**Kick-off memo: mine-finding robot**

Our client is a young firm grown out of a university radar group. It needs its first robots in the hands of demining trainers this season, on practice lanes with inert mines. We will build two a year.

The product is a remote-controlled, battery-powered robot on wheels. It carries two ground radars on a powered scanner ahead of itself, finds buried mines and never touches them.

**Scanning**
- With the robot parked, cover a patch of at least 300 × 150 mm on a 5 mm grid within a minute, all of it ahead of the front wheels.
- Work with the lowest antenna 25 mm above the ground, and lift it 250 mm clear for driving.
- The impulse radar has one transmitting and four receiving antennas, the receivers 100 mm from the transmitter. The holographic radar works from 1.97 to 2.2 GHz. A depth camera watches the ground.
- Leave capacity for 0.5 kg of further sensors on the head.

**Driving**
- At least 1.5 m/s on the level; climb and hold on 15°; turn on the spot; clear 50 mm stones.
- Two hours' work per charge with the radars on. Trainers must be able to change the battery in the field with hand tools.
- Rain, wet grass and dust are normal.

**Safety**
- A stop on the machine or by radio must halt everything. From full speed on the level it stands within 1 m of the power being cut, and nothing may drop.

**Transport**
- Two people load it into a van: at most 55 kg, 600 mm wide, and 1,350 mm long with the scanner drawn in.

Cost matters moderately. This is a mid-priced research machine, and trainers must be able to get spares quickly. Our shop and its suppliers cover machining, sheet metal, welding, castings, extrusions, moulded and printed plastics, rubber, circuit boards and finishing.

## Design

Positions are in mm from the ground under the middle of the wheelbase. The robot drives toward −x.

**1. What the lane asks of the machine**

I budget 43 kg. A first sum of the parts comes to about 47 kg, which I use for loads.
- Holding on 15° takes 47 × 9.81 × sin 15° = 119 N at the ground.
- Mast and head are budgeted at 3.8 kg and bridge and slide at 1.5 kg. With 0.5 kg of extra sensors, 5.8 kg moves.

**2. Scanning with the wheels parked**

A single cross slide, with the wheels advancing 5 mm per line, would be lighter. But tyres slip on wet grass, and the grid would slip with them. A two-axis gantry on rails ahead of the hull keeps the grid independent of the ground.

The patch's long side runs fore and aft. The antenna hangs between the guides, and at the ends of its 174 mm sideways stroke its collar stops 4.8 mm short of their covers. A 300 mm stroke across would widen the robot by 126 mm, from 516 to 642 mm, which is over the limit.

**3. Rails in front, iron behind**

Two 50.8 × 25.4 × 3.2 mm aluminium tubes run fore and aft, from x = −594 to 419. They carry the gantry in front and the ballast behind.
- With the bridge forward and the slide to one side, one rail takes 74% of the moving load, about 26 N m at its front bolt. The section there, less the 9 mm hole, has a modulus of 2,970 mm³, so the stress is 9 MPa, where 6061-T6 yields at about 240.
- Even if mast, head and sensors all hung at the middle of the nose, 0.77 m ahead of the front axle, they would pull 4.3 × 9.81 × 0.773 = 33 N m. Five 2 kg dumbbell plates hold 10 × 9.81 × 0.523 = 51 N m against that.
- Moving the front wheels forward would save ballast, but the fender over them would grow forward too, and at the rear of its stroke the mast's foot already passes only 4 mm ahead of it.

**4. A belt for the plan axes, a screw for the lift**

One GT2 belt laid in an H is driven by two fixed steppers. A motor riding on the bridge would add about 0.6 kg to the moving mass.
- The axes are rated at 55 N. Gravity on 15° takes 5.8 × 9.81 × 0.26 = 15 N, which leaves 40 N for acceleration.
- The motors' 0.25 N m brakes on 6.05 mm pulley radii hold 2 × 0.25 / 0.00605 = 83 N.
- The bridge runs on two size 12 ball guides and the slide on one of size 15.

For the lift, an 8 × 2 ball screw needs only 42 N × 2 mm / 2π = 0.013 N m, before friction, to carry 4.3 kg. Ball screws run back under load, so the motor has a 0.4 N m brake. The nut stays on the slide and the mast travels. With a fixed mast, its foot would still hang near the ground when the head is up.

**5. A head that radar can see through**

The holographic antenna is an open copper tube of 100 mm bore. It passes its first mode from 1.76 GHz and the next from 2.29 GHz, so the band has one mode. A 90 mm bore would start at 1.95 GHz, too near the band's edge. A 110 mm bore would admit the second mode at 2.09 GHz, inside the band.

The impulse antennas lie in a plastic tray ahead of it, because metal underneath would shield them. Carrier, tray, hoods and tube body are printed.

**6. One motor a side**

Skid steering turns on the spot without steering joints. One 250 W gearmotor drives both wheels of a side by toothed belts. Four wheel motors would double the brakes and encoders.
- Reduction is 18 × 30/24 = 22.5. At 1,200°/s a 190 mm tyre runs at 2.0 m/s.
- The rated 7 N m a side gives 14 / 0.095 = 147 N.
- Turning on the spot at a friction of 0.7 and even wheel loads needs about 112 N a side, or 10.7 N m. The peak is 16 N m.
- That peak on one belt is 16 / 0.0239 = 670 N. The 11 teeth in mesh bear 770 N.
- With all the weight on two wheels and a threefold shock, a 15 mm stainless axle sees 690 N × 30.5 mm = 21 N m, or 64 MPa. On the short belts' axles the preload of 2 × 390 N, 30 mm from the 14.3 mm circlip groove, gives 82 MPa at every turn, before the notch's effect. The groove's fatigue life has to be worked out before release.

**7. Stopping without dropping**

Hull button, mushroom button and radio receiver lie in one loop. Opening it drops both motor relays and closes the brakes on all five axes. The wheel brakes give 2 × 0.3 × 22.5 / 0.095 = 142 N. Absolute encoders keep each scanner axis's place, so nothing homes in the field.

**8. A dry hull and a battery under a hatch**

The hull is a welded sheet tub. Its deck squeezes 3 mm foam down to 2 mm spacers. The 270 Wh pack lifts out through a hatch held by four screws, which also hold the gantry controller. The lift's driver and the impulse radar's electronics stand at the tail, where they help the ballast.

**9. Cables that follow three axes**

A round chain that bends every way runs from deck to slide, and a flat chain runs over the mast to the head. Cables enter the housings through sealing grommets or sealed sockets.

**How two a year are made**
- Hull, deck, fenders, covers, skid legs: laser-cut 5052 sheet, bent where needed and powder coated. Bends keep to one inside radius per gauge.
- Rails, guide beds, bridge, mast: sawn stock tube and channel, then drilled or milled.
- Blocks, plates and brackets: milled 6061, except the motor plates, which are 5052. Axles, hubs, housings, posts and skid bar: turned, from bar sizes where possible.
- Head and enclosure: printed PETG and ASA, with metal inserts for the M4 screws. Belt clamp and conduit holders: sintered PA12.
- Side plates: routed polycarbonate. Antenna leaves and liner: cut from foil.
- Bought: motors, guides, screw, belts, bearings, chains, battery, controllers, tyres and ballast plates.

**Order of assembly**
1. Weld and coat the hull.
2. Build each motor cage with its belts looped on, and hang it low in the hull. Slide the axle pulleys into the slack belts, then draw the cage up and clamp it.
3. Fit computer, drive board and fenders.
4. Build deck, rails, ballast, enclosure and guides as one frame, and lower it onto the gasket.
5. Fit tail skid, wheels, bridge, slide and belt, then the covers.
6. Hang the finished mast and head on the slide's dowelled bracket.
7. Fit battery, chains and rear boxes, and zero the encoders.

To change the battery, run the bridge forward, which draws the conduit clear of the hatch.

**Check against the brief**
- Patch: met for each radar alone, 330 × 170 mm, starting at least 134 mm ahead of the front tyres. Missed for both on the same ground: the impulse radar works 214 mm further forward, so with the robot parked the two patches share only 116 mm of length. To share 300 mm, the bridge's stroke must grow by 184 mm; rails, guides, belt and conduit grow with it, and the ballast has to be worked out anew. The 5 mm accuracy is to be tested.
- Radars and camera: met in layout, with the receivers 100 mm from the transmitter and the camera looking down through the tray's floor. Reception is to be tested.
- One minute: met for the motion. 31 lines of 300 mm at 0.5 m/s take 19 s, and reversals at 40 N / 5.8 kg = 6.9 m/s² take 0.15 s each. With the longer stroke, lines of 300 + 214 = 514 mm take 32 s. The radar's sampling rate is to be tested.
- Antenna height: met, 18 to 288 mm. The head may rise past the rails only ahead of them or midway between them, so the control lets it rise nowhere else.
- Extra 0.5 kg: met in the sums for rails, drives and brakes. The guides' stiffness under it is to be tested.
- Speed: met, 2.0 m/s.
- 15°: holding met on firm ground, 142 N against 119 N. Climbing leaves 28 N for rolling resistance, 6% of the weight. Wet grass and soft ground can take more, so they are to be tested; a higher torque limit would need the ballast moved so that the robot rears less easily. On 18°, 47 kg pulls with 142 N too and could roll away, so the controller allows uphill driving only to 15°. Stronger brakes would have too little room, since above 147 × 42 / 36 = 172 N a stop while backing down such a slope would rear the robot.
- Turning on the spot: to be tested on turf.
- Stones: met, 62 mm under the floor screws and 64 mm under the tail skid.
- Two hours: 270 Wh / 130 W = 2.1 h, with almost no reserve, and a cold or aged pack gives less. To be tested. The mean draw has to be worked out for a real working day; unless it is well below 130 W, the pack must grow.
- Battery change: met with a hand key while the pack still has charge. The bridge must first run forward under power, so a flat pack has to be topped up at the charging socket, or the bridge pushed forward by hand until its brakes slip, at 83 N. Whether they bear such slipping is to be checked with the motors' maker.
- Stop: not shown yet. Braking alone takes 2.0² × 47 / (2 × 142) = 0.66 m where the ground gives a grip of 0.31. The other 0.34 m must cover the brakes' closing time and the spin of rotors and wheels, still to be worked out from the motor maker's data. If it doesn't, the top speed must come down toward 1.5 m/s. On wet grass it is to be tested. The lift's brake keeps the head from dropping.
- Mass: met on estimate, 43 to 47 kg.
- Size: met, 516 mm wide and 1,185 mm long drawn in. Rails 184 mm longer would reach past the drawn-in nose, to x = −778, and make it 778 + 475 = 1,253 mm.
- Rain and dust: to be tested. The mast's channel and the inner sides of the guides are open and need cleaning and grease.
- Cost: not costed. Spares: belts, bearings and guides are standard sizes, but delivery times are still to be checked, and whether the first robots come this season depends on them too.

**Weak spots that stay open**
- The tail weight lets the robot rear. With the head up and back on 18°, I estimate 36 N m of drive against 42 N m of weight. The controller therefore holds the mean torque to 7 N m a side, and beyond 15° allows only downhill driving. That margin is too thin, so a skid, a round bar on two legs under the rails, catches the robot once it has reared by 19°. Without it the robot would fall back to 34°, onto its iron plates. Caught on a 15° slope, its weight falls 28 mm behind the tyres' contact but 152 mm ahead of the bar's. At the foot of such a slope the bar clears the ground by 12 mm. With all 461 N on the middle of its 446 mm, it would see 51 N m, or 131 MPa, a little over half its yield stress. The shock of the catch comes on top and is still to be calculated.
- The tyres run 165 to 210 mm from the centre line, outside the 170 mm strip. One pass does not clear the wheels' own path, so this machine belongs on inert lanes. The brief wants no mine touched, but a scan as wide as the tyres would make the robot about 760 mm wide. Can the lanes keep their mines out of the wheel tracks? Until you confirm that they can, this need isn't met.

The model that follows doesn't have the longer stroke yet. That holds up its release, because your brief asks for what it gives.

design.py (build123d, millimetres) builds the pieces and their assembly, and ends with product, the parts list, where each made piece names the folder of its shop programs. Its other words: bodies: what moves as one, the first standing still; joins: how the copies of a body hold; joints: a tree, each at 0 in the pose drawn; stops: copies that meet at the end of a range; loops: pins that close a linkage; couples: gears, screws, belts and cables; rolls: how it runs on the floor; cables: drawn only; order: each copy with the way it comes from, and how far; show: about six seconds of the product at work; along: threaded on before the wire is fixed; yearly: how many are made in a year; spec: the ratings, loads, sizes and flows of such a product; drives: what moves each axis; tools: tool points with their payload. Part 1 of 5:

FILE: design.py
"""Demining radar robot: a skid-steer base, an H-belt gantry on overhanging rails, and a lift that carries two ground radars.

The robot drives toward -x. Its left side is -y. The origin is on the ground under the middle of the wheelbase.
"""
import math
from functools import cache
from itertools import accumulate

from build123d import *


# ---- Stock and holes
THIN, SHEET, DECK_T, PLATE, FOIL = 1.52, 2.28, 3.42, 4.76, 0.46  # inch gauges
THIN_R, SHEET_R = 1.6, 2.5  # inside bend radii
CLEAR = {3: 3.4, 4: 4.5, 5: 5.5, 6: 6.6, 8: 8.5, 16: 17}  # clearance holes by thread
RIVET_NUT = {5: (7, 16), 6: (9, 18)}  # hole and length by thread
SUNK = {3: 6.72, 4: 8.96, 5: 11.2}  # ISO 10642 head diameters
PILOT = 2.4  # for 2.9 tapping screws in plastic
WALL, BOARD_T, SEAL_T = 3, 1.6, 1
DOWEL_D, DOWEL_GRIP, DOWEL_SLIP = 4, 0.02, 0.03  # ISO 2338 pins, pressed into one piece and sliding in the other
STOP_PIN_D, STOP_PIN_L, STOP_PIN_OUT = 3, 6, 2.2  # a guide rail is pushed against two of these while it is screwed down

# ---- Hull and deck
HULL_X, HULL_Y, HULL_Z, HULL_CHAMFER = 210, 155, 65, 35
DECK_Z, DECK_X, DECK_Y, DECK_TAIL = 243, 212, 215, [(212, 165), (254, 128)]
GASKET_T, GASKET_GAP, GASKET_STOP, RIM_W, RIM_T = 3, 2, 9, 20, 6.35  # foam, squeezed down to spacers
HULL_TOP = DECK_Z - DECK_T - GASKET_GAP
WALL_TOP = HULL_TOP - RIM_T
FLOOR_Z = HULL_Z + SHEET
END_SCREW_X, REAR_SCREW_Y = HULL_X - RIM_W / 2, 120  # the deck's short sides are screwed ahead of the hatch and beside the enclosure
DECK_SCREWS = [(x, s * 146.5) for x in (-198, -66, 66, 198) for s in (-1, 1)] + [(-END_SCREW_X, 0)] + [(END_SCREW_X, s * REAR_SCREW_Y) for s in (-1, 1)]
DECK_GRID = 120  # M5 payload holes on squares of this size
CONTROLLER_SCREWS = [(-DECK_GRID * k, s * DECK_GRID / 2) for k in (0.5, 1.5) for s in (-1, 1)]
ENCLOSURE_SCREWS = [(-x, y) for x, y in CONTROLLER_SCREWS]
HATCH_Z, HATCH, HATCH_WAY = DECK_Z + GASKET_GAP, DECK_GRID + 14, (111, 96)  # the battery comes out under the gantry controller
BUNDLE_AT, BUNDLE_D, BUNDLE_FOOT = (-16, 30), 17.4, 16  # the clip where the scanner's cables are fast to the deck
STAND_AT, STAND_H, STAND_FOOT, STAND_LUGS = (-120, 97), 28, 4, [(10, -19), (10, 19)]  # holds the conduit's fixed end over the deck
STAND_SCREWS = [(STAND_AT[0] + x, STAND_AT[1] + y) for x, y in STAND_LUGS]
CONTROLLER = (DECK_GRID - 14, 22)  # length and height of its case
BUNDLE_SCREW = (BUNDLE_AT[0] + BUNDLE_FOOT, BUNDLE_AT[1])
DECK_NUTS = CONTROLLER_SCREWS + ENCLOSURE_SCREWS + [BUNDLE_SCREW] + STAND_SCREWS
DECK_WAY, DECK_WAY_D, DECK_LEADS = (38, 0), 26, {"payload": (6, 0, -7), "stop": (3, 0, 1), "trunk": (4, 0, 7)}  # cables (diameter, x, y) from the hull into the enclosure
AERIAL_AT, AERIAL_H = (-115, -125), 205
RECEIVER_AT, RECEIVER_WAY = (-172, 120), (-172, 76)
STAY_L, STAY_STUD, STAY_HOLE, STAY_WASHER_T = 30, 12, 8, 1.6  # a fender's corners hang from the rails on hexagon spacers
FENDER_Z, FENDER_X0, FENDER_X1 = DECK_Z - DECK_T - STAY_L - SHEET, 55, 220  # a flat sheet as wide as the deck, 17 over the tread
APRON, APRON_ANGLE, APRON_TAPER, TONGUE, TONGUE_ANGLE, FENDER_TAB = 26, 30, 14, 44, 40, 19
FENDER_SCREWS_X, FENDER_SCREW_Z = (85, 185), 222
PANEL_Z, STOP_Z = 220, 150  # on the rear wall: under the deck's tail, and in the open below the apron
BUTTONS_AT, BUTTON_D = [(90, PANEL_Z), (105, STOP_Z), (-90, PANEL_Z)], 16  # (y, z) of power, motor stop and charging socket
VENT_Y, VENT_D = -122, 12

# ---- Wheels; along an axle, z is measured outward from the hull's side
AXLE_X, AXLE_Z, TYRE_D, TYRE_W, WHEEL_MID = 131, 95, 190, 45, 33
AXLE_D, AXLE_IN, AXLE_OUT, COLLAR_D = 15, -67, 41, 20
SLIP, SEAT_GRIP, JOURNAL_GRIP = 0.03, 0.02, 0.01  # axle ends f7 and their housings' bores F7, pressed seats N7, journals k6
END_FLOAT, SEAL_GRIP = 0.1, 0.2  # the spacer between the inner rings is longer than the housing's land
BEARING_D, BEARING_W, OUTER_BEARING, INNER_BEARING = 32, 9, -2, -27  # 6002
HOUSING_D, HOUSING_NOSE, HOUSING_FLANGE, HOUSING_FLANGE_T, HOUSING_PCD = 40, 15, 58, 5, 49
KEY_W, KEY_DEPTH, PULLEY_KEY, WHEEL_KEY = 5, 3, (-62, -34), (21, 37)  # DIN 6885
HUB_Z0, HUB_Z1, HUB_D, HUB_FLANGE, HUB_FLANGE_T = 17, 42, 36, 92, 6
RIM_SEAT, RIM_LIP, RIM_DEPTH, RIM_WEB, RIM_PCD, RIM_SCREWS = 100, 112, 19, 4, 80, 5
CAP_D, CAP_T = 28, 3.04

# ---- Wheel drive: an 18:1 gearmotor with a brake, and two steel-cord AT5 belts a side
AT5_PITCH, AT5_LINE, AT5_BACK, AT5_GROOVE, AT5_W, AT5_LANE = 5, 0.6, 1.5, (2.9, 1.1), 16, 19
AXLE_TEETH, MOTOR_TEETH = 30, 24  # 16 N m at the wheels is 670 N on a belt; the 11 teeth in mesh bear 770
MOTOR_X, MOTOR_Z, MOTOR_FACE = 36.1, 168.3, -78  # where belts of 500 and 375 are taut
GEARBOX_PILOT, GEARBOX_PCD, GEARBOX_SHAFT, GEARBOX_SHAFT_L = 32, 40, 12, 70
POSTS, POST_D, POST_THREAD, POST_WASHER_T = [(0, -44), (-30, 24), (30, 24)], 15.875, 15, 2
SPIGOT_D, SPIGOT_L = 10, (4, 9)  # the two upper posts locate the motor plate and the bearing plate on each other
MOTOR_OUTLINE = [(-39, 37), (-39, 0), (-12, -57), (12, -57), (39, 0), (39, 37)]
FLOAT_HOLE, FLOAT_WASHER = 9.5, (5.5, 18, 2)  # plates and posts float as one cage, 2.2 every way, until they are clamped to the hull's side
# Two draw screws in a bar under the rim lift the cage with 750 N; it slides fore and aft until each belt has 335 N a strand or more. y is measured inward from the hull's face
DRAW_Y, DRAW_SLOT, TENSION_SCREWS = 28.5, (11, 6.6), [(-13, 13), (13, 13)]
TENSION_BAR = [(22, 7), (22, 19), (43, 19), (43, 38)]
DRAW_SCREWS = [(x, DRAW_Y) for x, _ in POSTS[1:]]
RIM_TENSION_SCREWS = [(s * (MOTOR_X + x), s * (y - HULL_Y)) for s in (1, -1) for x, y in TENSION_SCREWS]
STEADY_T, STEADY_D, STEADY_W, STEADY_RELIEF = 9.53, 24, 6, 21  # a 6901 in a plate on the hull's side carries the end of the gearbox's shaft
POST_L, POST_DRAW_Z = -MOTOR_FACE - 2 * PLATE - STEADY_T, -MOTOR_FACE - PLATE - DRAW_Y

# ---- Inside the hull
BATTERY_X, BATTERY_Z, BATTERY, BATTERY_PLUG = -DECK_GRID, FLOOR_Z + THIN, (105, 90, 150), (38, 30)
MAIN_FUSE_AT = (26, -33)  # on the battery, straight under the hatch
TRAY_H, PAD_X, PAD = 14, BATTERY_X - 15, (45, 80, 38)  # the battery stands in a tray, and a foam pad under the hatch holds it down
COMPUTER, COMPUTER_HOLES = (100, 140, 40), (75, 100)
IMU_AT, IMU_HOLES = (0, 113), 30
FLOOR_SCREWS = [(u * COMPUTER_HOLES[0] / 2, v * COMPUTER_HOLES[1] / 2) for u in (-1, 1) for v in (-1, 1)] + [(IMU_AT[0], IMU_AT[1] + s * IMU_HOLES / 2) for s in (-1, 1)]
DRIVE_X, DRIVE_BOARD, DRIVE_HOLES, DRIVE_STANDOFF = 116, (116, 140), (100, 130), 10
DRIVE_PLUGS = {"battery": (0, 56), "payload": (0, -30), "left motor": (49, 0), "right motor": (-49, 0), "left encoder": (50, 26), "right encoder": (-50, -26),
               "left brake": (50, -26), "right brake": (-35, -18.5), "stop": (50, 46), "deck stop": (50, -42), "computer": (-50, 26), "inertial": (-50, 46), "serial": (-36, -69)}

# ---- Rails, side plates and ballast
RAIL_W, RAIL_H, RAIL_WALL = 50.8, 25.4, 3.175  # inch tube
RAIL_X0, RAIL_X1, RAIL_Y = -594, 419, 197.5
RAIL_TOP = DECK_Z + RAIL_H
RAIL_BOLTS_X = (-185, -62, 62, 185)
SIDE_PLATE_X, SIDE_PLATE_Z, SIDE_PLATE_T, TAPE_T = 119, (153, 238, 262), 3, 0.8
BAR_X, BAR_D, BAR_L = 392, 16, 516
WEIGHTS, WEIGHT_D, WEIGHT_T, WEIGHT_BORE, WEIGHT_DISH = 5, 166, 22, 30, 7
NUT_H, WASHER_T = 14.8, 3
SKID_X, SKID_Z, SKID_BOLTS = 335, 72, [(-25, 0), (25, 0)]  # a bar under the tail meets the ground when the robot has reared by 19 degrees
SKID_DROP = DECK_Z + RAIL_H / 2 - SKID_Z
SKID_HOLES = SKID_BOLTS + [(0, -SKID_DROP)]
ROUTER_X, ROUTER, ROUTER_Y, TIES_X = 251, (152, 26, 122), -221, (241, 272)

# ---- Gantry
GUIDE_Y, GUIDE_X0, GUIDE_TOP = 182.5, -586, 311
BED_W, BED_H = 41.275, 15.875  # inch channel
BED_FLOOR = RAIL_TOP + PLATE
STEPPER_X, STEPPER_Z, STEPPER_TOP = -148, 322, 418
NEMA, NEMA_HOLES, NEMA_PILOT, NEMA_SHAFT = 42, 31, 22, 5  # NEMA 17 face
BLOCK_W, BLOCK_TOP, END_BLOCK_L, TAKE_UP = 46, 340, 20, 2  # an end block slides so far either way, to tension the belt
BLOCK_SCREWS, STEPPER_GRIP = [(-17, 0), (17, 0)], 11  # from under the deck, through the rail
GUIDE_X1 = STEPPER_X - BLOCK_W / 2
WAY_L, WAY_PITCH, WAY_HOLES, WAY_H, CARRIAGE_H, CARRIAGE_HOLES = 395, 25, 16, 8, 13, 20  # MGN12H
WAY_X = GUIDE_X1 - WAY_L / 2
WAY_SCREWS = [(k - (WAY_HOLES - 1) / 2) * WAY_PITCH for k in range(0, WAY_HOLES, 3)]
WAY_PINS = [(s * 175, -6 - STOP_PIN_D / 2) for s in (-1, 1)]
BED_SCREWS, COVER_SCREWS, COVER_SCREW_Z = (-150, 0, 150), (-160, 0, 160), 279
BRIDGE_X, BRIDGE_W, BRIDGE_H, BRIDGE_END, BRIDGE_LIP_END = -318, 57.15, 22.225, 198, 158
BRIDGE_Z = BED_FLOOR + CARRIAGE_H
BRIDGE_FLOOR = BRIDGE_Z + PLATE
CROSS_L, CROSS_PITCH, CROSS_HOLES, CROSS_H, CROSS_CARRIAGE_H, CROSS_CARRIAGE_HOLES = 233, 40, 6, 10, 16, 25  # MGN15H
CROSS_CARRIAGE_L = 58.8
CROSS_SCREWS = [(k - (CROSS_HOLES - 1) / 2) * CROSS_PITCH for k in range(CROSS_HOLES)]
CROSS_PINS = [(7.5 + STOP_PIN_D / 2, s * 90) for s in (-1, 1)]
GT2_W, GT2_T, GT2_TOOTH = 6, 1.38, 0.75
GT2_TEETH, GT2_PITCH, BELT_Z, BELT_RUN, IDLER_R, IDLER_H = 19, 2, 300.5, 19, 5.75, 15
FEED = GT2_TEETH * GT2_PITCH  # belt travel in one turn of a stepper
BELT_R = FEED / math.tau
CORNER_IDLERS = [(u * (BELT_RUN + IDLER_R), v * (GUIDE_Y - BELT_R - IDLER_R)) for v in (-1, 1) for u in (-1, 1)]
END_IDLER_X, END_BLOCK_SCREWS, END_SLOT = GUIDE_X0 + 11.5, [(-1, -13), (-1, 13)], 5
END_BLOCK_BODY, FRONT_BUFFER_Z = 16.4, BRIDGE_Z + 0.5
BRIDGE_BUFFER = (30, 8, 5)  # a pad at each end of both guides, as wide as the bridge's foot that meets it
SLIDE_STOP_D, SLIDE_STOP_H = 30, 15  # the slide's buffers stand taller than its rail, so that the carriage's end meets them
SLIDE_STOP_TUBE, SLIDE_STOP_BORE, SLIDE_STOP_SCREW = 10, 5.3, 5  # a screw clamps each buffer's steel tube to the bridge
SLIDE_STOPS = [(0, s * (CROSS_L + SLIDE_STOP_D) / 2) for s in (-1, 1)]  # at the cross rail's ends: they stop the radar 7 short of the guide beds
BRIDGE_RANGE, LIFT_RANGE, SCAN_W = (-218, 112), (-50, 220), 170
SWITCH_T, SWITCH_HOLES, SWITCH_TIP = 6, 10, 21  # reed switches: the tip lies so far ahead of the rear screw
BRIDGE_MAGNET_AT, SLIDE_MAGNET_X = (-10, 157.5), -27  # under the bridge, and on its front flange
BRIDGE_SWITCH_SCREWS = [(BRIDGE_X + BRIDGE_RANGE[1] + BRIDGE_MAGNET_AT[0] + SWITCH_TIP - x, 277) for x in (SWITCH_HOLES, 0)]  # x, z on the right bed's inner flange, behind the head's reach

# ---- Slide; x is measured from the middle of the bridge
SLIDE_Y, SLIDE_T, SLIDE_HALF = 20, 9.53, (23, 28)
SLIDE_RANGE, SCAN_Y = ([s * stroke / 2 - SLIDE_Y for s in (-1, 1)] for stroke in (CROSS_L - CROSS_CARRIAGE_L, SCAN_W))
SLIDE_Z = BRIDGE_FLOOR + CROSS_CARRIAGE_H
SLIDE_LIP_X, SLIDE_LIP_H, SLIDE_DOWELS = 16, 2, [(0, -19), (0, 19)]  # the lip lies against the carriage's datum face
CLAMP_W, CLAMP_H, CLAMP_X, CLAMP_SCREWS_Y = 6.6, 11, -19.8, 5
CLAMP_SPAN, CLAMP_PLAY = (9, SLIDE_HALF[1] - 1), 0.08
CLAMP_TEETH = range(CLAMP_SPAN[0] + 1, CLAMP_SPAN[1], GT2_PITCH)
BRACKET_Z, BRACKET_TOP, BRACKET_X0, BRACKET_X1 = SLIDE_Z + SLIDE_T, 389, -46, 29
BRACKET_BACK, BRACKET_SIDE, BRACKET_FLOOR, BRACKET_FLAT, BRACKET_TOE, BRACKET_R = 8, 5, 7, 19, 15, 10
NUT_SCREWS = [(s * 9.5, z) for z in (331, 373) for s in (-1, 1)]  # y, z
NUT_DOWELS = [(s * 12, 352) for s in (-1, 1)]  # y, z
ANCHOR_SCREWS = [(BRACKET_X0 + 4.5, s * 20) for s in (-1, 1)]
CLIP_SCREWS = [(-32, 375), (-21, 375)]  # x, z on the right cheek
LIFT_SWITCH_Z, SLIDE_SWITCH_Z = 345, 322
SWITCH_SCREWS = [(tip + SWITCH_TIP - x, z) for tip, z in ((-52, LIFT_SWITCH_Z), (SLIDE_MAGNET_X, SLIDE_SWITCH_Z)) for x in (SWITCH_HOLES, 0)]

# ---- Conduit: a round chain from the deck to the slide, whose pins lie crosswise in turn, so that it bends every way
CONDUIT_AT, CONDUIT_Z, CONDUIT_D, CONDUIT_PITCH = (36, 48), 368, 34, 12
CONDUIT_ROOM, CONDUIT_EAR, CONDUIT_PIN, CONDUIT_PLAY, CONDUIT_BEND = 24, 8, 4, 0.2, 30  # each link turns so far either way
CONDUIT_BORE, CONDUIT_END = 18, 28  # of its ends; the last: from a clip's underside to the first pin
CLIP_H, CLIP_EAR, CLIP_FOOT, CLIP_SPAN, NECK_D, NECK_FLAT = 14, 7, 8, 38, 30, 12.5  # each end lies in a split clip: the deck's is keyed by a flat, and the slide's swivels
CONDUIT_TURNS = (6, -22, -5, 16, 2, -9, 0, 5, -3, 0, 6, -2, -9, 3, 12, -5, -15, 5, 17, -5, -17, 6, 18, -4, -16, 4, 13, -3, -13, 1, 12, 2, -12, -4, 12, 7, -12, -9, 11, 10, -10)  # 40 links reach the gantry's far corner

# ---- Lift; x and y are measured from the screw's axis
SCREW_X, SCREW_D, SCREW_END, LEAD = -373, 8, 6, 2
MAST_W, MAST_DEPTH, MAST_BACK, MAST_Z0, MAST_Z1 = 47.625, 34.925, -27, 84, 515  # inch channel
MAST_FLOOR, INSET_HALF = MAST_BACK + PLATE, MAST_W / 2 - PLATE - 0.1
FOOT_H, FOOT_REAR, THRUST_H, THRUST_REAR, END_SCREWS_Y = 10, 12, 20, 21, 9
LIFT_BEARING_D, LIFT_BEARING_W, LIFT_RELIEF, SCREW_GRIP = 19, 6, 15.5, 0.006  # 626 on k5 journals
LIFT_WAY_Z = MAST_Z0 + FOOT_H + 2 + WAY_L / 2
NUT_BLOCK_Z0, NUT_BLOCK_Z1, NUT_BLOCK_HALF, LIFT_CARRIAGE_Z = 322, 392, 17, 352
NUT_BLOCK_X0, NUT_BLOCK_X1 = MAST_FLOOR + CARRIAGE_H, BRIDGE_X + BRACKET_X0 - SCREW_X
BALL_NUT_D, BALL_NUT_L, BALL_NUT_FLANGE, BALL_NUT_PCD = 14, 12, 4, 21  # 0802 nut
COUPLER_H, COUPLING_Z, LIFT_MOTOR_TOP, COUPLER_BOLT_HOLE = 46, 527, 642, 5
BEARING_PROUD, LOCK_THREAD, DRIVE_END = 2, 8, 4.5  # the upper bearing centres the coupling housing; the screw's end passes through its lock nut
BEARING_TOP = MAST_Z1 + BEARING_PROUD
GREASE_PORT = (4, 7.5)  # x, and height in the thrust block
STOP_SLEEVE_D, STOP_SLEEVE_BORE, STOP_SPIGOT, STOP_RING_H = 18, 9, 5, 5  # the lift's lower stop
STOP_SLEEVE_L = MAST_Z1 - THRUST_H + LIFT_RANGE[0] - NUT_BLOCK_Z1 - BALL_NUT_FLANGE - STOP_RING_H
CARRIER_CHEEK = (6, 3.2)  # reach and thickness of the cheeks that centre the head on the mast
CARRIER_SCREWS = [(s * 13.5, z) for z in (174, 234) for s in (-1, 1)]  # y, z

# ---- Flat cable chain
LINK_PITCH, LINK_H, LINK_W, LINK_CHEEK, LINK_PIN, LINK_PLAY = 30, 25, 32, 1.8, 8, 0.2
CHAIN_START = (-320, 410)
CHAIN_TURNS = (-10, 0, 1, 0, 0, 0, 0, 1, 4, 9, 12, 16, 19, 23, 23, 22, 21, 18, 13, 8, 4, 1, 0, 0, 0, 0, 1, 0)
CHAIN_RAISED, RAISED = (-7, -1, 0, 0, 0, 0, 0, 0, 0, 0, 2, 5, 10, 15, 19, 24, 25, 23, 20, 18, 13, 10, 6, 2, 0, 0, 1, 1), 140  # the turns with the lift up by so much
CHAIN_HEADINGS = [90 + a for a in accumulate(CHAIN_TURNS)]
CHAIN_PINS = list(accumulate(CHAIN_HEADINGS, lambda p, a: (p[0] + LINK_PITCH * math.cos(math.radians(a)), p[1] + LINK_PITCH * math.sin(math.radians(a))), initial=CHAIN_START))

# ---- Sensor head; x and y are measured from the holographic antenna's axis
ANTENNA_X, ANTENNA_D, MOUTH_Z, ANTENNA_TOP, BAND_D, BAND_H, ANTENNA_ROOF = -472, 121, 68, 265, 136, 20, 4
LINER_D = 101  # its bore of 100 passes TE11 from 1.76 GHz and TM01 only from 2.29, so the band of 1.97 to 2.2 has one mode
LINER_SEAT, LINER_RIBS, LINER_RING_H, SOCKET_RIB = LINER_D + 0.4, 6, 4, 16  # ribs and a ring at the mouth carry the liner, with room for glue
BAND_SCREWS = [(u * 32, v * 56) for u in (-1, 1) for v in (-1, 1)]
PROBE_Z, PROBE_D, PROBE_L, SOCKET_D, SOCKET_L = 194, 3, 34, 9, 11  # a quarter of the guide wavelength at 2.085 GHz under the back short
PROBE_TURN = 125  # from +y: its socket lies in the carrier's tray, clear of both guides
TRAY_Z0, TRAY_Z1, NECK_X, NECK_Y = 162, 222, -84, 76
NOSE_OUTLINE = [(NECK_X, NECK_Y), (-168, 146), (-266, 146), (-350, 50)]
NECK_SCREWS, NECK_WALL, NECK_PAD_Y = [(s * 56, z) for z in (176, 210) for s in (-1, 1)], 8, 44  # y, z
NOSE_X, RECEIVER_R, PANEL_T = -214, 100, 1.5
DRAINS, CARRIER_DRAINS = [(NOSE_X - 85, s * 75) for s in (-1, 1)], [(-64, s * 52) for s in (-1, 1)]
SMALL_HOOD, LARGE_HOOD = (76, 46, 40), (128, 66, 60)  # length, width, height
HOOD_WALL, HOOD_DRAIN = 2.4, (6, 1.5)
SMALL_LEAF, LARGE_LEAF, FEED_GAP = (20, 30), (54, 50), 2  # all five bow-ties lie along x, whichever way their hoods do
SMA_D, SMA_OUT = 6.35, 8  # 1/4-36; a feed's socket stands so far out of its hood
CAMERA_AT, CAMERA = (-138, 68), (68, 17, 7.5)
RADAR_BOX, RADAR_BOX_X, RADAR_FOOT_D, RADAR_WALL, RADAR_LID_T = (126, 84, 123), 5, 120, 2.4, 4
RADAR_BOX_TOP = ANTENNA_TOP + RADAR_BOX[2]
RADAR_LID_SCREWS = [(RADAR_BOX_X + u * 56, v * 35) for u in (-1, 1) for v in (-1, 1)]
RADAR_WAY, RADAR_WAY_D, RADAR_LEADS = (-34, -16), 14, {"supply": (4, 0, 3.5), "camera": (2.5, 0, -1), "trigger": (2, 0, -4.5)}  # diameter, x, y
RADAR_SOCKET_X, RADAR_SOCKET_Z = (-60, -56.6), 42  # the pad for the antenna's socket
SKIRT_H = 3  # both printed lids overlap their boxes, to shed rain
HEAD_ANCHOR_X = CHAIN_PINS[-1][0] - ANTENNA_X
HEAD_ANCHOR_SCREWS = [(HEAD_ANCHOR_X, s * 22) for s in (-1, 1)]
MODULES_X, MODULE_HOLES, MODULE_Z = (-25, 5, 35), 28, 10
MODULE_PORTS, MODULE_H = [(-4.5, -5), (4.5, -5), (0, 5)], 22
RADAR_BOARD, RADAR_HOLES, RADAR_BOARD_Z = (96, 70), (86, 60), 60
RADAR_PLUGS = {"supply": (-41, -10), "camera": (-32, -13), "trigger": (-25, -13), "oscillator": (-28, 24), "demodulator": (28, 24)}

# ---- Rear electronics
ENCLOSURE_X, ENCLOSURE, ENCLOSURE_R, SEAM_Z = 121.5, (213, 216), 10, 350
LID_SCREWS = [(u * 98, v * 99.5) for u in (-1, 1) for v in (-1, 1)]
GROMMET_Y, GROMMET_Z, GROMMET_D = -30, 282, 26
GROMMET_LEADS = {"controller": (5, -2, -6), "router": (5, -6, 2), "radar": (4, 7, 2), "lift": (4.5, 1, 7), "homing": (2.5, 5, -5)}  # diameter, y, z
REAR_PANEL, ENCLOSURE_DRAINS = (180, 88, 0.8), (-70, 70)  # the recess in the rear wall
MUSHROOM_AT, MUSHROOM_HOLE = (30, 76), 22  # x and height of the emergency stop on the right wall
DRIVER_AT, CONVERTER_AT, DATA_HUB_AT, DATA_HUB_H, UNIT_HOLES, UNIT_Z = (-25, 0), (45, 0), (0, 78), 25, 80, 10
RADIO_STOP_AT = (0, -78)
UNIT_FEET = [(x, y + s * UNIT_HOLES / 2) for x, y in (DRIVER_AT, CONVERTER_AT) for s in (-1, 1)] + [(x + s * UNIT_HOLES / 2, y) for x, y in (DATA_HUB_AT, RADIO_STOP_AT) for s in (-1, 1)]
CASE_X, CASE, CASE_Z, CASE_TOP, CASE_SCREW_Y, CASE_SCREW_Z = 158, (228, 230), 413, 440, 104, 427
CASE_WINDOW, CASE_WINDOW_AT, CASE_SOCKETS = (52, 24), (2, -28), [(-71, -10), (58, -6)]
RISER, SPACER_L, RISER_HOLES, RISER_WAY, RISER_WAY_D = (116, 132), 45, (90, 106), (-36, 8), 18
RISER_LEADS = {"trunk": (4, 0, 4), "sampler": (2.5, 0, -1), "pulse": (2.5, 0, -5.5)}  # diameter, x, y
ENCLOSURE_TOP = CASE_Z - THIN - SPACER_L
PULSE_AT, PULSE_BOARD, PULSE_HOLES, PULSE_STANDOFF = (0, -89), (76, 44), (66, 34), 6
PULSE_JACKS, PULSE_SUPPLY = {"trigger": (-14, 17.5), "transmitter": (2, 17.5), "reference": (18, 17.5)}, (-33.5, 4)
JACK_H, JACK_OUT, JACK_PINS, PLUG_GRIP, PLUG_L = 6.3, 11.5, 5.08, 4.5, 20  # right-angle SMA jacks: their plugs lie flat and clear of the cover, and the leads bend up to the window
SAMPLER_AT, SAMPLER, SAMPLER_HOLES, SAMPLER_PORTS, SAMPLER_PORT_Z = (0, 86), (150, 40, 18), 140, (-62, -22, -7, 8, 23, 58), 10
WINDOW_LEADS = {**{name: (d, PULSE_AT[0] + PULSE_JACKS[name][0], -30) for name, d in (("trigger", 2), ("transmitter", 3.2), ("reference", 2))},
                **{k: (3.2, x, -22) for k, x in enumerate((-12, -3, 10, 19), 1)}}  # diameter, x, y in the case; the receivers' lines go by their numbers

CUT = Mode.SUBTRACT
FRONT, SIDE = Plane.YZ, Plane.XZ  # sketch planes with (y, z) and depth along +x, and with (x, z) and depth along -y
PROBE_PLANE = SIDE.rotated((0, 0, PROBE_TURN))
ORIGIN = [(0, 0)]


# ==== Features

def square(a, b=None, at=(0, 0)):
    """The four corners of a hole pattern."""
    return [(at[0] + u * a / 2, at[1] + v * (b or a) / 2) for u in (-1, 1) for v in (-1, 1)]


def circle(d, count, start=0):
    return [(d / 2 * math.cos(a), d / 2 * math.sin(a)) for a in (math.radians(start + 360 * k / count) for k in range(count))]


def pair(at, span):
    """Two holes, span apart along y."""
    return [(at[0], at[1] + s * span / 2) for s in (-1, 1)]


def mirrored(half):
    return [*half, *((x, -y) for x, y in reversed(half))]


def block(x0, x1, y0, y1, z0, z1, mode=Mode.ADD):
    with Locations((min(x0, x1), min(y0, y1), min(z0, z1))):
        Box(abs(x1 - x0), abs(y1 - y0), abs(z1 - z0), align=Align.MIN, mode=mode)


def boss(d, z0, z1, at=ORIGIN, plane=Plane.XY, mode=Mode.ADD):
    with Locations(*[plane.location * Pos(u, v, (z0 + z1) / 2) for u, v in at]):
        Cylinder(d / 2, abs(z1 - z0), mode=mode)


def holes(d, z0, z1, at=ORIGIN, plane=Plane.XY):
    boss(d, z0, z1, at, plane, CUT)


def sunk_holes(thread, z0, z1, at):
    """Clearance holes from z0 to z1, countersunk at z0."""
    way, depth = math.copysign(1, z1 - z0), (SUNK[thread] - CLEAR[thread]) / 2
    holes(CLEAR[thread], z0, z1, at)
    with Locations(*[Location((u, v, z0 + way * depth / 2), (90 - 90 * way, 0, 0)) for u, v in at]):
        Cone(SUNK[thread] / 2, CLEAR[thread] / 2, depth, mode=CUT)


def lead_in(d, z, width=0.5, at=ORIGIN):
    """A chamfer at the upper mouth of a bore."""
    with Locations(*[(u, v, z - width / 2) for u, v in at]):
        Cone(d / 2, d / 2 + width, width, mode=CUT)


def outline(points, r=0, inset=0):
    with BuildSketch() as sketch:
        Polygon(*points, align=None)
        if inset:
            offset(amount=-inset, kind=Kind.INTERSECTION)
        if r:
            fillet(sketch.vertices(), r)
    return sketch.sketch


def oblong(length, width, r=0, at=(0, 0), turn=0):
    with BuildSketch() as sketch, Locations(at):
        RectangleRounded(length, width, r, rotation=turn) if r else Rectangle(length, width, rotation=turn)
    return sketch.sketch


def slot(length, width, at=(0, 0), turn=0):
    with BuildSketch() as sketch, Locations(at):
        SlotOverall(length, width, rotation=turn)
    return sketch.sketch


def pad(sketch, z0, z1, plane=Plane.XY, mode=Mode.ADD):
    extrude(plane.offset(z0).location * sketch, z1 - z0, dir=plane.z_dir, mode=mode)


def spin(profile, r=0, mode=Mode.ADD):
    """Revolves a profile of (diameter, z) about z."""
    revolve(Plane.XZ.location * outline([(d / 2, z) for d, z in profile], r), Axis.Z, mode=mode)


def hexagon(flats):
    return outline(circle(flats / math.cos(math.pi / 6), 6))


def clipped(size, corner):
    """A square with its corners cut off."""
    a, b = size / 2, size / 2 - corner
    return outline([(a, b), (b, a), (-b, a), (-a, b), (-a, -b), (-b, -a), (b, -a), (a, -b)])


def bend(flat, a, b, angle, t, r):
    """Bends sheet at the edge a to b of a flat that lies right of that edge, and returns the next flat's plane: x along the edge, y outward."""
    start, end, up = flat.from_local_coords(a), flat.from_local_coords(b), flat.z_dir
    along = (end - start).normalized()
    axis = Axis(start + up * (t + r if angle > 0 else -r), along * math.copysign(1, angle))
    revolve(Face(Wire.make_polygon([start, end, end + up * t, start + up * t])), axis, abs(angle))
    arm = (start - axis.position).rotate(Axis((0, 0, 0), axis.direction), abs(angle))
    return Plane(axis.position + arm, x_dir=along, z_dir=up.rotate(Axis((0, 0, 0), along), angle))


def flange(flat, a, b, angle, length, t=THIN, r=THIN_R, wider=0):
    plane, width = bend(flat, a, b, angle, t, r), math.dist(a, b)
    pad(oblong(width + 2 * wider, length, at=(width / 2, length / 2)), 0, t, plane)
    return plane


def pan(length, width, height):
    """A sheet with its top face at z = height and four walls folded down to z = 0."""
    edge = THIN + THIN_R
    x, y, top = length / 2 - edge, width / 2 - edge, Plane.XY.offset(height - THIN)
    pad(oblong(2 * x, 2 * y), 0, THIN, top)
    corners = [(x, y), (x, -y), (-x, -y), (-x, y)]
    for a, b in zip(corners, corners[1:] + corners[:1]):
        flange(top, a, b, -90, height - edge, wider=THIN_R - 0.2)


def channel(width, height, length):
    """Stock channel along x, with its back on z = 0."""
    block(-length / 2, length / 2, -width / 2, width / 2, 0, height)
    block(-length / 2, length / 2, PLATE - width / 2, width / 2 - PLATE, PLATE, height, CUT)


def toothed(teeth, tip_d, groove, depth, z0, z1):
    """The toothed part of a timing pulley."""
    with BuildSketch() as sketch:
        Circle(tip_d / 2)
        with PolarLocations(tip_d / 2, teeth):
            RectangleRounded(2 * depth, groove, 0.5, mode=CUT)
    pad(sketch.sketch, z0, z1)


def tip_d(teeth):
    return teeth * AT5_PITCH / math.pi - 2 * AT5_LINE


# ==== Standard parts

@cache
def make_cap_screw(d, length):  # ISO 4762
    head, key = {3: (5.5, 2.5), 4: (7, 3), 5: (8.5, 4)}[d]
    with BuildPart() as p:
        spin([(0, -length), (0.8 * d, -length), (d, 0.1 * d - length), (d, 0), (head, 0), (head, 0.9 * d), (head - 0.2 * d, d), (0, d)])
        pad(hexagon(key), 0.45 * d, d, mode=CUT)
    return p.part


@cache
def make_button_screw(d, length):  # ISO 7380
    head, key = {3: (5.7, 2), 4: (7.6, 2.5), 5: (9.5, 3), 6: (10.5, 4)}[d]
    with BuildPart() as p:
        spin([(0, -length), (0.8 * d, -length), (d, 0.1 * d - length), (d, 0), (head, 0), (head, 0.08 * d), (0.8 * head, 0.35 * d), (0.5 * head, 0.55 * d), (0, 0.55 * d)])
        pad(hexagon(key), 0.2 * d, d, mode=CUT)
    return p.part


@cache
def make_sunk_screw(d, length):  # ISO 10642
    with BuildPart() as p:
        spin([(0, -length), (0.8 * d, -length), (d, 0.1 * d - length), (d, (d - SUNK[d]) / 2), (SUNK[d], 0), (0, 0)])
        pad(hexagon(0.5 * d + 0.5), -0.5 * d, 0, mode=CUT)
    return p.part


@cache
def make_tapping_screw(length):  # pan head, 2.9
    with BuildPart() as p:
        spin([(0, -length), (0.6, -length), (2.9, 2.3 - length), (2.9, 0), (5.5, 0), (5.5, 1.4), (3.6, 2.4), (0, 2.4)])
        for turn in (0, 90):
            pad(oblong(3, 0.7, turn=turn), 1.2, 2.4, mode=CUT)
    return p.part


@cache
def make_set_screw(d, length):  # ISO 4026
    with BuildPart() as p:
        spin([(0, -length), (0.7 * d, -length), (d, 0.15 * d - length), (d, 0), (0, 0)])
        pad(hexagon(d / 2), -length / 2, 0, mode=CUT)
    return p.part


def make_rail_bolt():  # ISO 4017 M6x16
    with BuildPart() as p:
        pad(hexagon(10), 0, 4)
        boss(6, -16, 0)
    return p.part


@cache
def make_blind_nut(d, outside, length):
    """A rivet nut or a standoff with a closed end; its mouth is z = 0."""
    with BuildPart() as p:  # the knurl, the flush head and the bulge behind the wall are left off
        boss(outside, -length, 0)
        holes(d, 3 - length, 0)
    return p.part


def make_clinch_nut():  # M3
    with BuildPart() as p:
        spin([(3, -0.9), (4.2, -0.9), (4.2, 0), (6.3, 0), (6.3, 1.5), (3, 1.5)])
    return p.part


def make_lock_nut():  # ISO 7040 M6
    with BuildPart() as p:
        add(make_nut(6, 10, 5.2))
        spin([(6, 5.2), (9.4, 5.2), (8, 7), (6, 7)])
    return p.part


@cache
def make_nut(d, flats, height):
    with BuildPart() as p:
        pad(hexagon(flats), 0, height)
        edge = min(0.06 * flats, height / 4)
        spin([(d, 0), (flats, 0), (1.2 * flats, edge), (1.2 * flats, height - edge), (flats, height), (d, height)], mode=Mode.INTERSECT)
    return p.part


@cache
def make_ring(bore, outside, height):
    """A washer, a bearing's ring, a sleeve or a standoff."""
    with BuildPart() as p:
        boss(outside, 0, height)
        holes(bore, 0, height)
    return p.part


@cache
def make_dowel(d, length):  # ISO 2338
    with BuildPart() as p:
        boss(d, 0, length)
        chamfer(p.edges().filter_by(GeomType.CIRCLE), d / 10)
    return p.part


def make_insert():  # heat-set, M4
    with BuildPart() as p:
        boss(5, -8, 0)
        holes(4, -8, 0)
    return p.part


@cache
def make_key(width, length):  # DIN 6885 A, along z
    with BuildPart() as p:
        pad(slot(length, width, turn=90), 0, width, FRONT)
    return p.part


def make_circlip():  # DIN 471, 15
    with BuildPart() as p:
        boss(18.6, 0, 1)
        boss(4.4, 0, 1, pair((9.4, 0), 5.6))
        holes(14.3, 0, 1)
        holes(1.7, 0, 1, pair((9.6, 0), 5.6))
        block(0, 13, -0.8, 0.8, 0, 1, CUT)
    return p.part


def make_shaft_seal():  # DIN 3760 A, 20 x 32 x 7
    with BuildPart() as p:
        spin([(BEARING_D + SEAL_GRIP, 0), (BEARING_D + SEAL_GRIP, 7), (22, 7), (COLLAR_D - 0.4, 2.5), (23, 1), (24, 5), (29, 5), (29, 0)])
    return p.part


# ==== Hull

def make_hull_tub():
    half, outer = HULL_Y - PLATE, SHEET + SHEET_R
    setback = outer * math.tan(math.pi / 8)
    x = HULL_X - HULL_CHAMFER - setback
    slope, wall = HULL_CHAMFER * math.sqrt(2) - 2 * setback, WALL_TOP - HULL_Z - HULL_CHAMFER - setback
    with BuildPart() as p:
        pad(oblong(2 * x, 2 * half), 0, SHEET)
        for s in (-1, 1):
            ramp = flange(Plane.XY, (s * x, s * half), (s * x, -s * half), 45, slope, SHEET, SHEET_R)
            flange(ramp, (0, slope), (2 * half, slope), 45, wall, SHEET, SHEET_R)
        holes(4.2, 0, SHEET, square(*DRIVE_HOLES, at=(DRIVE_X, 0)))
        holes(CLEAR[4], 0, SHEET, FLOOR_SCREWS)
        holes(VENT_D + 0.2, HULL_X - 5, HULL_X, [(VENT_Y, PANEL_Z - HULL_Z)], FRONT)
        holes(BUTTON_D + 0.2, HULL_X - 5, HULL_X, [(y, z - HULL_Z) for y, z in BUTTONS_AT], FRONT)
    return p.part


def make_hull_side():
    top, axle = WALL_TOP - HULL_Z, AXLE_Z - HULL_Z
    with BuildPart() as p:
        with BuildSketch() as face:
            Polygon((-HULL_X, top), (-HULL_X, HULL_CHAMFER), (HULL_CHAMFER - HULL_X, 0), (HULL_X - HULL_CHAMFER, 0), (HULL_X, HULL_CHAMFER), (HULL_X, top), align=None)
            fillet(face.vertices().filter_by(lambda v: v.Y < top - 1), SHEET + SHEET_R)
        extrude(amount=PLATE)
        for x in (-AXLE_X, AXLE_X):
            holes(HOUSING_D + 0.2, 0, PLATE, [(x, axle)])
            holes(4, 0, PLATE, [(x + u, axle + v) for u, v in circle(HOUSING_PCD, 4, 45)])
        holes(FLOAT_HOLE, 0, PLATE, [(MOTOR_X + u, MOTOR_Z - HULL_Z + v) for u, v in POSTS])
        holes(4, 0, PLATE, [(s * x, FENDER_SCREW_Z - HULL_Z) for x in FENDER_SCREWS_X for s in (-1, 1)])
    return p.part


def make_hull_rim():
    with BuildPart() as p:
        pad(oblong(2 * HULL_X, 2 * HULL_Y, 1), 0, RIM_T)
        pad(oblong(2 * (HULL_X - RIM_W), 2 * (HULL_Y - RIM_W), 8), 0, RIM_T, mode=CUT)
        holes(5, 0, RIM_T, DECK_SCREWS)
        sunk_holes(5, RIM_T, 0, RIM_TENSION_SCREWS)
    return p.part


def make_gasket():
    with BuildPart() as p:
        pad(oblong(2 * HULL_X - 2, 2 * HULL_Y - 2, 3), 0, GASKET_T)
        pad(oblong(2 * (HULL_X - RIM_W + 1), 2 * (HULL_Y - RIM_W + 1), 8), 0, GASKET_T, mode=CUT)
        holes(GASKET_STOP, 0, GASKET_T, DECK_SCREWS)
    return p.part


def make_deck():
    with BuildPart() as p:
        pad(outline(mirrored([(-DECK_X, DECK_Y), (DECK_X, DECK_Y), *DECK_TAIL]), 8), 0, DECK_T)
        holes(CLEAR[5], 0, DECK_T, DECK_SCREWS)
        holes(CLEAR[6], 0, DECK_T, [(x, s * RAIL_Y) for x in RAIL_BOLTS_X for s in (-1, 1)])
        holes(RIVET_NUT[5][0], 0, DECK_T, DECK_NUTS)
        holes(CLEAR[4], 0, DECK_T, [(STEPPER_X + x, s * GUIDE_Y) for x, _ in BLOCK_SCREWS for s in (-1, 1)])
        pad(oblong(*HATCH_WAY, 8, (BATTERY_X, 0)), 0, DECK_T, mode=CUT)
        holes(DECK_WAY_D, 0, DECK_T, [DECK_WAY])
        holes(CLEAR[8], 0, DECK_T, [AERIAL_AT])
        holes(CLEAR[4], 0, DECK_T, [RECEIVER_AT])
        holes(CLEAR[6], 0, DECK_T, [RECEIVER_WAY])
    return p.part


def make_fender():
    gauge, inner, bar = (SHEET, SHEET_R), HULL_Y + SHEET + SHEET_R, HULL_X + 0.5
    with BuildPart() as p:
        pad(outline(mirrored([(FENDER_X1, DECK_Y), (FENDER_X0, DECK_Y), (FENDER_X0, inner), (bar, inner)])), 0, SHEET)
        apron = bend(Plane.XY, (FENDER_X1, DECK_Y), (FENDER_X1, -DECK_Y), -APRON_ANGLE, *gauge)
        pad(outline([(0, 0), (2 * DECK_Y, 0), (2 * DECK_Y - APRON_TAPER, APRON), (APRON_TAPER, APRON)]), 0, SHEET, apron)
        for s in (-1, 1):
            flange(Plane.XY, *[(FENDER_X0, s * (inner + 3)), (FENDER_X0, s * DECK_Y)][::s], -TONGUE_ANGLE, TONGUE, *gauge)
            flange(Plane.XY, *[(FENDER_SCREWS_X[1] + 15, s * inner), (FENDER_SCREWS_X[0] - 15, s * inner)][::s], 90, FENDER_TAB, *gauge)
        holes(CLEAR[5], -inner, inner, [(x, FENDER_SCREW_Z - FENDER_Z) for x in FENDER_SCREWS_X], SIDE)
        holes(STAY_HOLE, 0, SHEET, pair((RAIL_BOLTS_X[-1], 0), 2 * RAIL_Y))
    return p.part


def make_fender_stay():  # its stud takes the place of a rail bolt
    with BuildPart() as p:
        pad(hexagon(10), 0, STAY_L)
        boss(6, -STAY_STUD, 0)
        holes(6, STAY_L - STAY_STUD, STAY_L)
    return p.part


def make_button():
    with BuildPart() as p:
        spin([(0, -24), (13, -24), (13, -14), (BUTTON_D, -14), (BUTTON_D, 0), (19, 0), (19, 1), (17, 2), (12.5, 2), (12.5, 3.5), (0, 3.5)])
    return p.part


def make_mushroom():
    with BuildPart() as p:
        spin([(0, -36), (20, -36), (20, -12), (MUSHROOM_HOLE, -12), (MUSHROOM_HOLE, 0), (30, 0), (30, 7), (22, 8), (22, 15), (40, 16), (40, 23), (34, 27), (18, 29), (0, 29)])
    return p.part


def make_battery():
    with BuildPart() as p:
        pad(oblong(*BATTERY[:2], 6), 0, BATTERY[2])
        chamfer(p.edges().group_by(Axis.Z)[0] + p.edges().group_by(Axis.Z)[-1], 2)
        pad(oblong(16, 20, 2, BATTERY_PLUG), BATTERY[2], BATTERY[2] + 15)
        pad(oblong(28, 14, 3, MAIN_FUSE_AT), BATTERY[2], BATTERY[2] + 15)
    return p.part


def make_vent():
    with BuildPart() as p:
        pad(hexagon(17), 0, 3)
        spin([(0, -10), (VENT_D, -10), (VENT_D, 3), (15, 3), (15, 6), (0, 6)])
    return p.part


def make_battery_tray():  # built upside down
    with BuildPart() as p:
        pan(BATTERY[0] + 2 * THIN + 1, BATTERY[1] + 2 * THIN + 1, TRAY_H)
    return p.part


def make_hatch():
    with BuildPart() as p:
        pad(oblong(HATCH, HATCH, 4), 0, SHEET)
        holes(CLEAR[5], 0, SHEET, square(DECK_GRID))
    return p.part


def make_hatch_gasket():
    with BuildPart() as p:
        pad(oblong(HATCH, HATCH, 4), 0, GASKET_T)
        pad(oblong(HATCH_WAY[0] + 2, HATCH_WAY[1] + 2, 9), 0, GASKET_T, mode=CUT)
        holes(GASKET_STOP, 0, GASKET_T, square(DECK_GRID))
    return p.part


def make_computer():
    length, width, height = COMPUTER
    with BuildPart() as p:
        pad(oblong(length, width, 4), 0, height)
        for y in range(-60, 61, 10):
            block(-length / 2, length / 2, y - 3, y + 3, height - 8, height, CUT)
        holes(4, 0, 8, square(*COMPUTER_HOLES))
    return p.part


def make_inertial_sensor():
    with BuildPart() as p:
        pad(oblong(24, IMU_HOLES + 10, 3), 0, 11)
        holes(4, 0, 8, pair((0, 0), IMU_HOLES))
    return p.part


def bare_board(size, pattern):
    with BuildPart() as p:
        pad(oblong(*size), 0, BOARD_T)
        holes(3.2, 0, BOARD_T, square(*pattern))
    return p.part


def make_drive_board():
    return bare_board(DRIVE_BOARD, DRIVE_HOLES)


# ==== Wheels and their drive

def make_bearing_housing():
    seat, land, spigot, floor = BEARING_D + SLIP, BEARING_D - 4, HOUSING_D, INNER_BEARING + BEARING_W + END_FLOAT
    with BuildPart() as p:
        spin([(seat + 1, HOUSING_NOSE), (spigot - 1, HOUSING_NOSE), (spigot, HOUSING_NOSE - 0.5), (spigot, HOUSING_FLANGE_T), (HOUSING_FLANGE, HOUSING_FLANGE_T), (HOUSING_FLANGE, 0),
              (spigot, 0), (spigot, INNER_BEARING + 1), (spigot - 2, INNER_BEARING), (seat + 1, INNER_BEARING), (seat, INNER_BEARING + 0.5), (seat, floor),
              (land, floor), (land, OUTER_BEARING), (seat, OUTER_BEARING), (seat, HOUSING_NOSE - 0.5)])
        holes(CLEAR[4], 0, HOUSING_FLANGE_T, circle(HOUSING_PCD, 4, 45))
    return p.part


def make_axle():
    end, journal, shoulder, groove = AXLE_D - SLIP, AXLE_D + JOURNAL_GRIP, OUTER_BEARING + BEARING_W, INNER_BEARING - 1.1
    with BuildPart() as p:
        spin([(0, AXLE_IN), (end - 1.6, AXLE_IN), (end, AXLE_IN + 0.8), (end, groove), (14.3, groove), (14.3, INNER_BEARING), (journal, INNER_BEARING), (journal, shoulder),
              (COLLAR_D - 1, shoulder), (COLLAR_D, shoulder + 1), (COLLAR_D, HUB_Z0 - 2), (COLLAR_D - 1.6, HUB_Z0), (end, HUB_Z0),
              (end, AXLE_OUT - 0.8), (end - 1.6, AXLE_OUT), (0, AXLE_OUT)])
        holes(6, AXLE_OUT - 16, AXLE_OUT)
        for z0, z1 in (PULLEY_KEY, WHEEL_KEY):
            pad(slot(z1 - z0, KEY_W, (0, (z0 + z1) / 2), 90), AXLE_D / 2 - KEY_DEPTH, AXLE_D, FRONT, CUT)
    return p.part

def make_wheel_hub():
    seat = WHEEL_MID - RIM_WEB
    with BuildPart() as p:
        spin([(AXLE_D + 1, HUB_Z0), (HUB_D - 1, HUB_Z0), (HUB_D, HUB_Z0 + 0.5), (HUB_D, seat - HUB_FLANGE_T), (HUB_FLANGE, seat - HUB_FLANGE_T), (HUB_FLANGE, seat), (HUB_D, seat),
              (HUB_D, HUB_Z1 - 1), (HUB_D - 2, HUB_Z1), (AXLE_D + 1, HUB_Z1), (AXLE_D, HUB_Z1 - 0.5), (AXLE_D, HUB_Z0 + 0.5)])
        block(0, AXLE_D / 2 + 2.3, -KEY_W / 2, KEY_W / 2, HUB_Z0, HUB_Z1, CUT)
        holes(5, seat - HUB_FLANGE_T, seat, circle(RIM_PCD, RIM_SCREWS))
    return p.part


def make_rim_half():
    bore, room = HUB_D + 0.1, RIM_SEAT - 6
    with BuildPart() as p:
        spin([(bore + 1, 0), (RIM_SEAT - 2, 0), (RIM_SEAT, 1), (RIM_SEAT, RIM_DEPTH - 3), (RIM_LIP, RIM_DEPTH - 3), (RIM_LIP, RIM_DEPTH - 1), (RIM_LIP - 2, RIM_DEPTH),
              (room + 2, RIM_DEPTH), (room, RIM_DEPTH - 1), (room, RIM_WEB), (bore, RIM_WEB), (bore, 0.5)])
        holes(CLEAR[5], 0, RIM_WEB, circle(RIM_PCD, RIM_SCREWS))
    return p.part


def make_wheel_cap():
    return make_ring(CLEAR[6], CAP_D, CAP_T)


def make_tyre():
    bead, side, lugs = 1.1 * (RIM_DEPTH - 3), TYRE_W / 2, 24  # the rim's lips squeeze the beads by a tenth
    with BuildPart() as p:
        with BuildSketch(Plane.XZ) as section:
            Polygon(*mirrored([(RIM_SEAT / 2 - 0.5, bead), (RIM_LIP / 2 + 1, bead), (RIM_LIP / 2 + 9, side), (TYRE_D / 2 - 13, side), (TYRE_D / 2, side - 7)]), align=None)
            fillet(section.vertices().filter_by(lambda v: v.X > RIM_LIP / 2 + 5), 9)
        revolve(axis=Axis.Z)
        spin(mirrored([(RIM_SEAT + 16, 11), (RIM_LIP + 20, side - 5), (TYRE_D - 30, side - 5), (TYRE_D - 14, 10)]), mode=CUT)
        for s in (-1, 1):
            with Locations((0, 0, s * 14)), PolarLocations(TYRE_D / 2, lugs, start_angle=s * 90 / lugs):
                Box(7, 6, 24, mode=CUT)
    return p.part


def make_axle_pulley():  # AT5 without flanges: it slides into the slack belt, which the motor's pulley guides
    with BuildPart() as p:
        toothed(AXLE_TEETH, tip_d(AXLE_TEETH), *AT5_GROOVE, 0, AT5_LANE)
        boss(32, AT5_LANE, 2 * AT5_LANE)
        holes(AXLE_D, 0, 2 * AT5_LANE)
        block(0, AXLE_D / 2 + 2.3, -KEY_W / 2, KEY_W / 2, 0, 2 * AT5_LANE, CUT)
        holes(4, 0, 16, [(0, 1.5 * AT5_LANE)], FRONT)
    return p.part


def make_motor_pulley():  # AT5, two lanes
    with BuildPart() as p:
        toothed(MOTOR_TEETH, tip_d(MOTOR_TEETH), *AT5_GROOVE, 1, 2 * AT5_LANE - 1)
        for z in (0, AT5_LANE - 0.5, 2 * AT5_LANE - 1):
            boss(42, z, z + 1)
        holes(GEARBOX_SHAFT, 0, 2 * AT5_LANE)
        block(0, GEARBOX_SHAFT / 2 + 1.8, -2, 2, 0, 2 * AT5_LANE, CUT)
        holes(4, 0, 20, [(0, AT5_LANE / 2)], FRONT)
    return p.part


def make_wheel_belt(axle_x):  # its teeth are left off
    span = math.hypot(axle_x - MOTOR_X, AXLE_Z - MOTOR_Z)
    with BuildPart() as p:
        for extra, mode in ((AT5_BACK, Mode.ADD), (0.02, CUT)):
            a, b = tip_d(MOTOR_TEETH) / 2 + extra, tip_d(AXLE_TEETH) / 2 + extra
            sin = (b - a) / span
            cos = math.sqrt(1 - sin * sin)
            with BuildSketch():
                Polygon(*mirrored([(span - b * sin, b * cos), (-a * sin, a * cos)]), align=None)
                Circle(a)
                with Locations((span, 0)):
                    Circle(b)
            extrude(amount=AT5_W / 2, both=True, mode=mode)
    return p.part


def make_gearmotor():  # gearbox, motor, brake and encoder
    with BuildPart() as p:
        spin([(GEARBOX_SHAFT + 0.2, 3), (GEARBOX_PILOT, 3), (GEARBOX_PILOT, 0), (52, 0), (52, -48), (58, -48), (58, -126), (54, -128), (52, -128), (52, -150), (44, -150), (44, -162),
              (0, -162), (0, -20.2), (GEARBOX_SHAFT + 0.2, -20.2)])
        holes(5, -10, 0, circle(GEARBOX_PCD, 4, 45))
    return p.part


def make_gearmotor_shaft():
    with BuildPart() as p:
        spin([(0, -20), (GEARBOX_SHAFT, -20), (GEARBOX_SHAFT, GEARBOX_SHAFT_L - 0.5), (GEARBOX_SHAFT - 1, GEARBOX_SHAFT_L), (0, GEARBOX_SHAFT_L)])
        pad(slot(28, 4, (0, 29), 90), GEARBOX_SHAFT / 2 - 2.5, GEARBOX_SHAFT, FRONT, CUT)
    return p.part


def cage_plate(thickness):
    pad(outline(MOTOR_OUTLINE, 6), 0, thickness)
    for d, at in ((SPIGOT_D + 0.2, POSTS[:1]), (SPIGOT_D, POSTS[1:])):
        holes(d, 0, thickness, at)
        lead_in(d, thickness, at=at)


def make_motor_plate():
    with BuildPart() as p:
        cage_plate(PLATE)
        holes(GEARBOX_PILOT + SLIP, 0, PLATE)
        holes(CLEAR[5], 0, PLATE, circle(GEARBOX_PCD, 4, 45))
    return p.part


def make_bearing_plate():  # its top faces the motor
    with BuildPart() as p:
        cage_plate(STEADY_T)
        holes(STEADY_RELIEF, 0, STEADY_T)
        holes(STEADY_D - SEAT_GRIP, STEADY_T - STEADY_W, STEADY_T)
        lead_in(STEADY_D - SEAT_GRIP, STEADY_T)
    return p.part
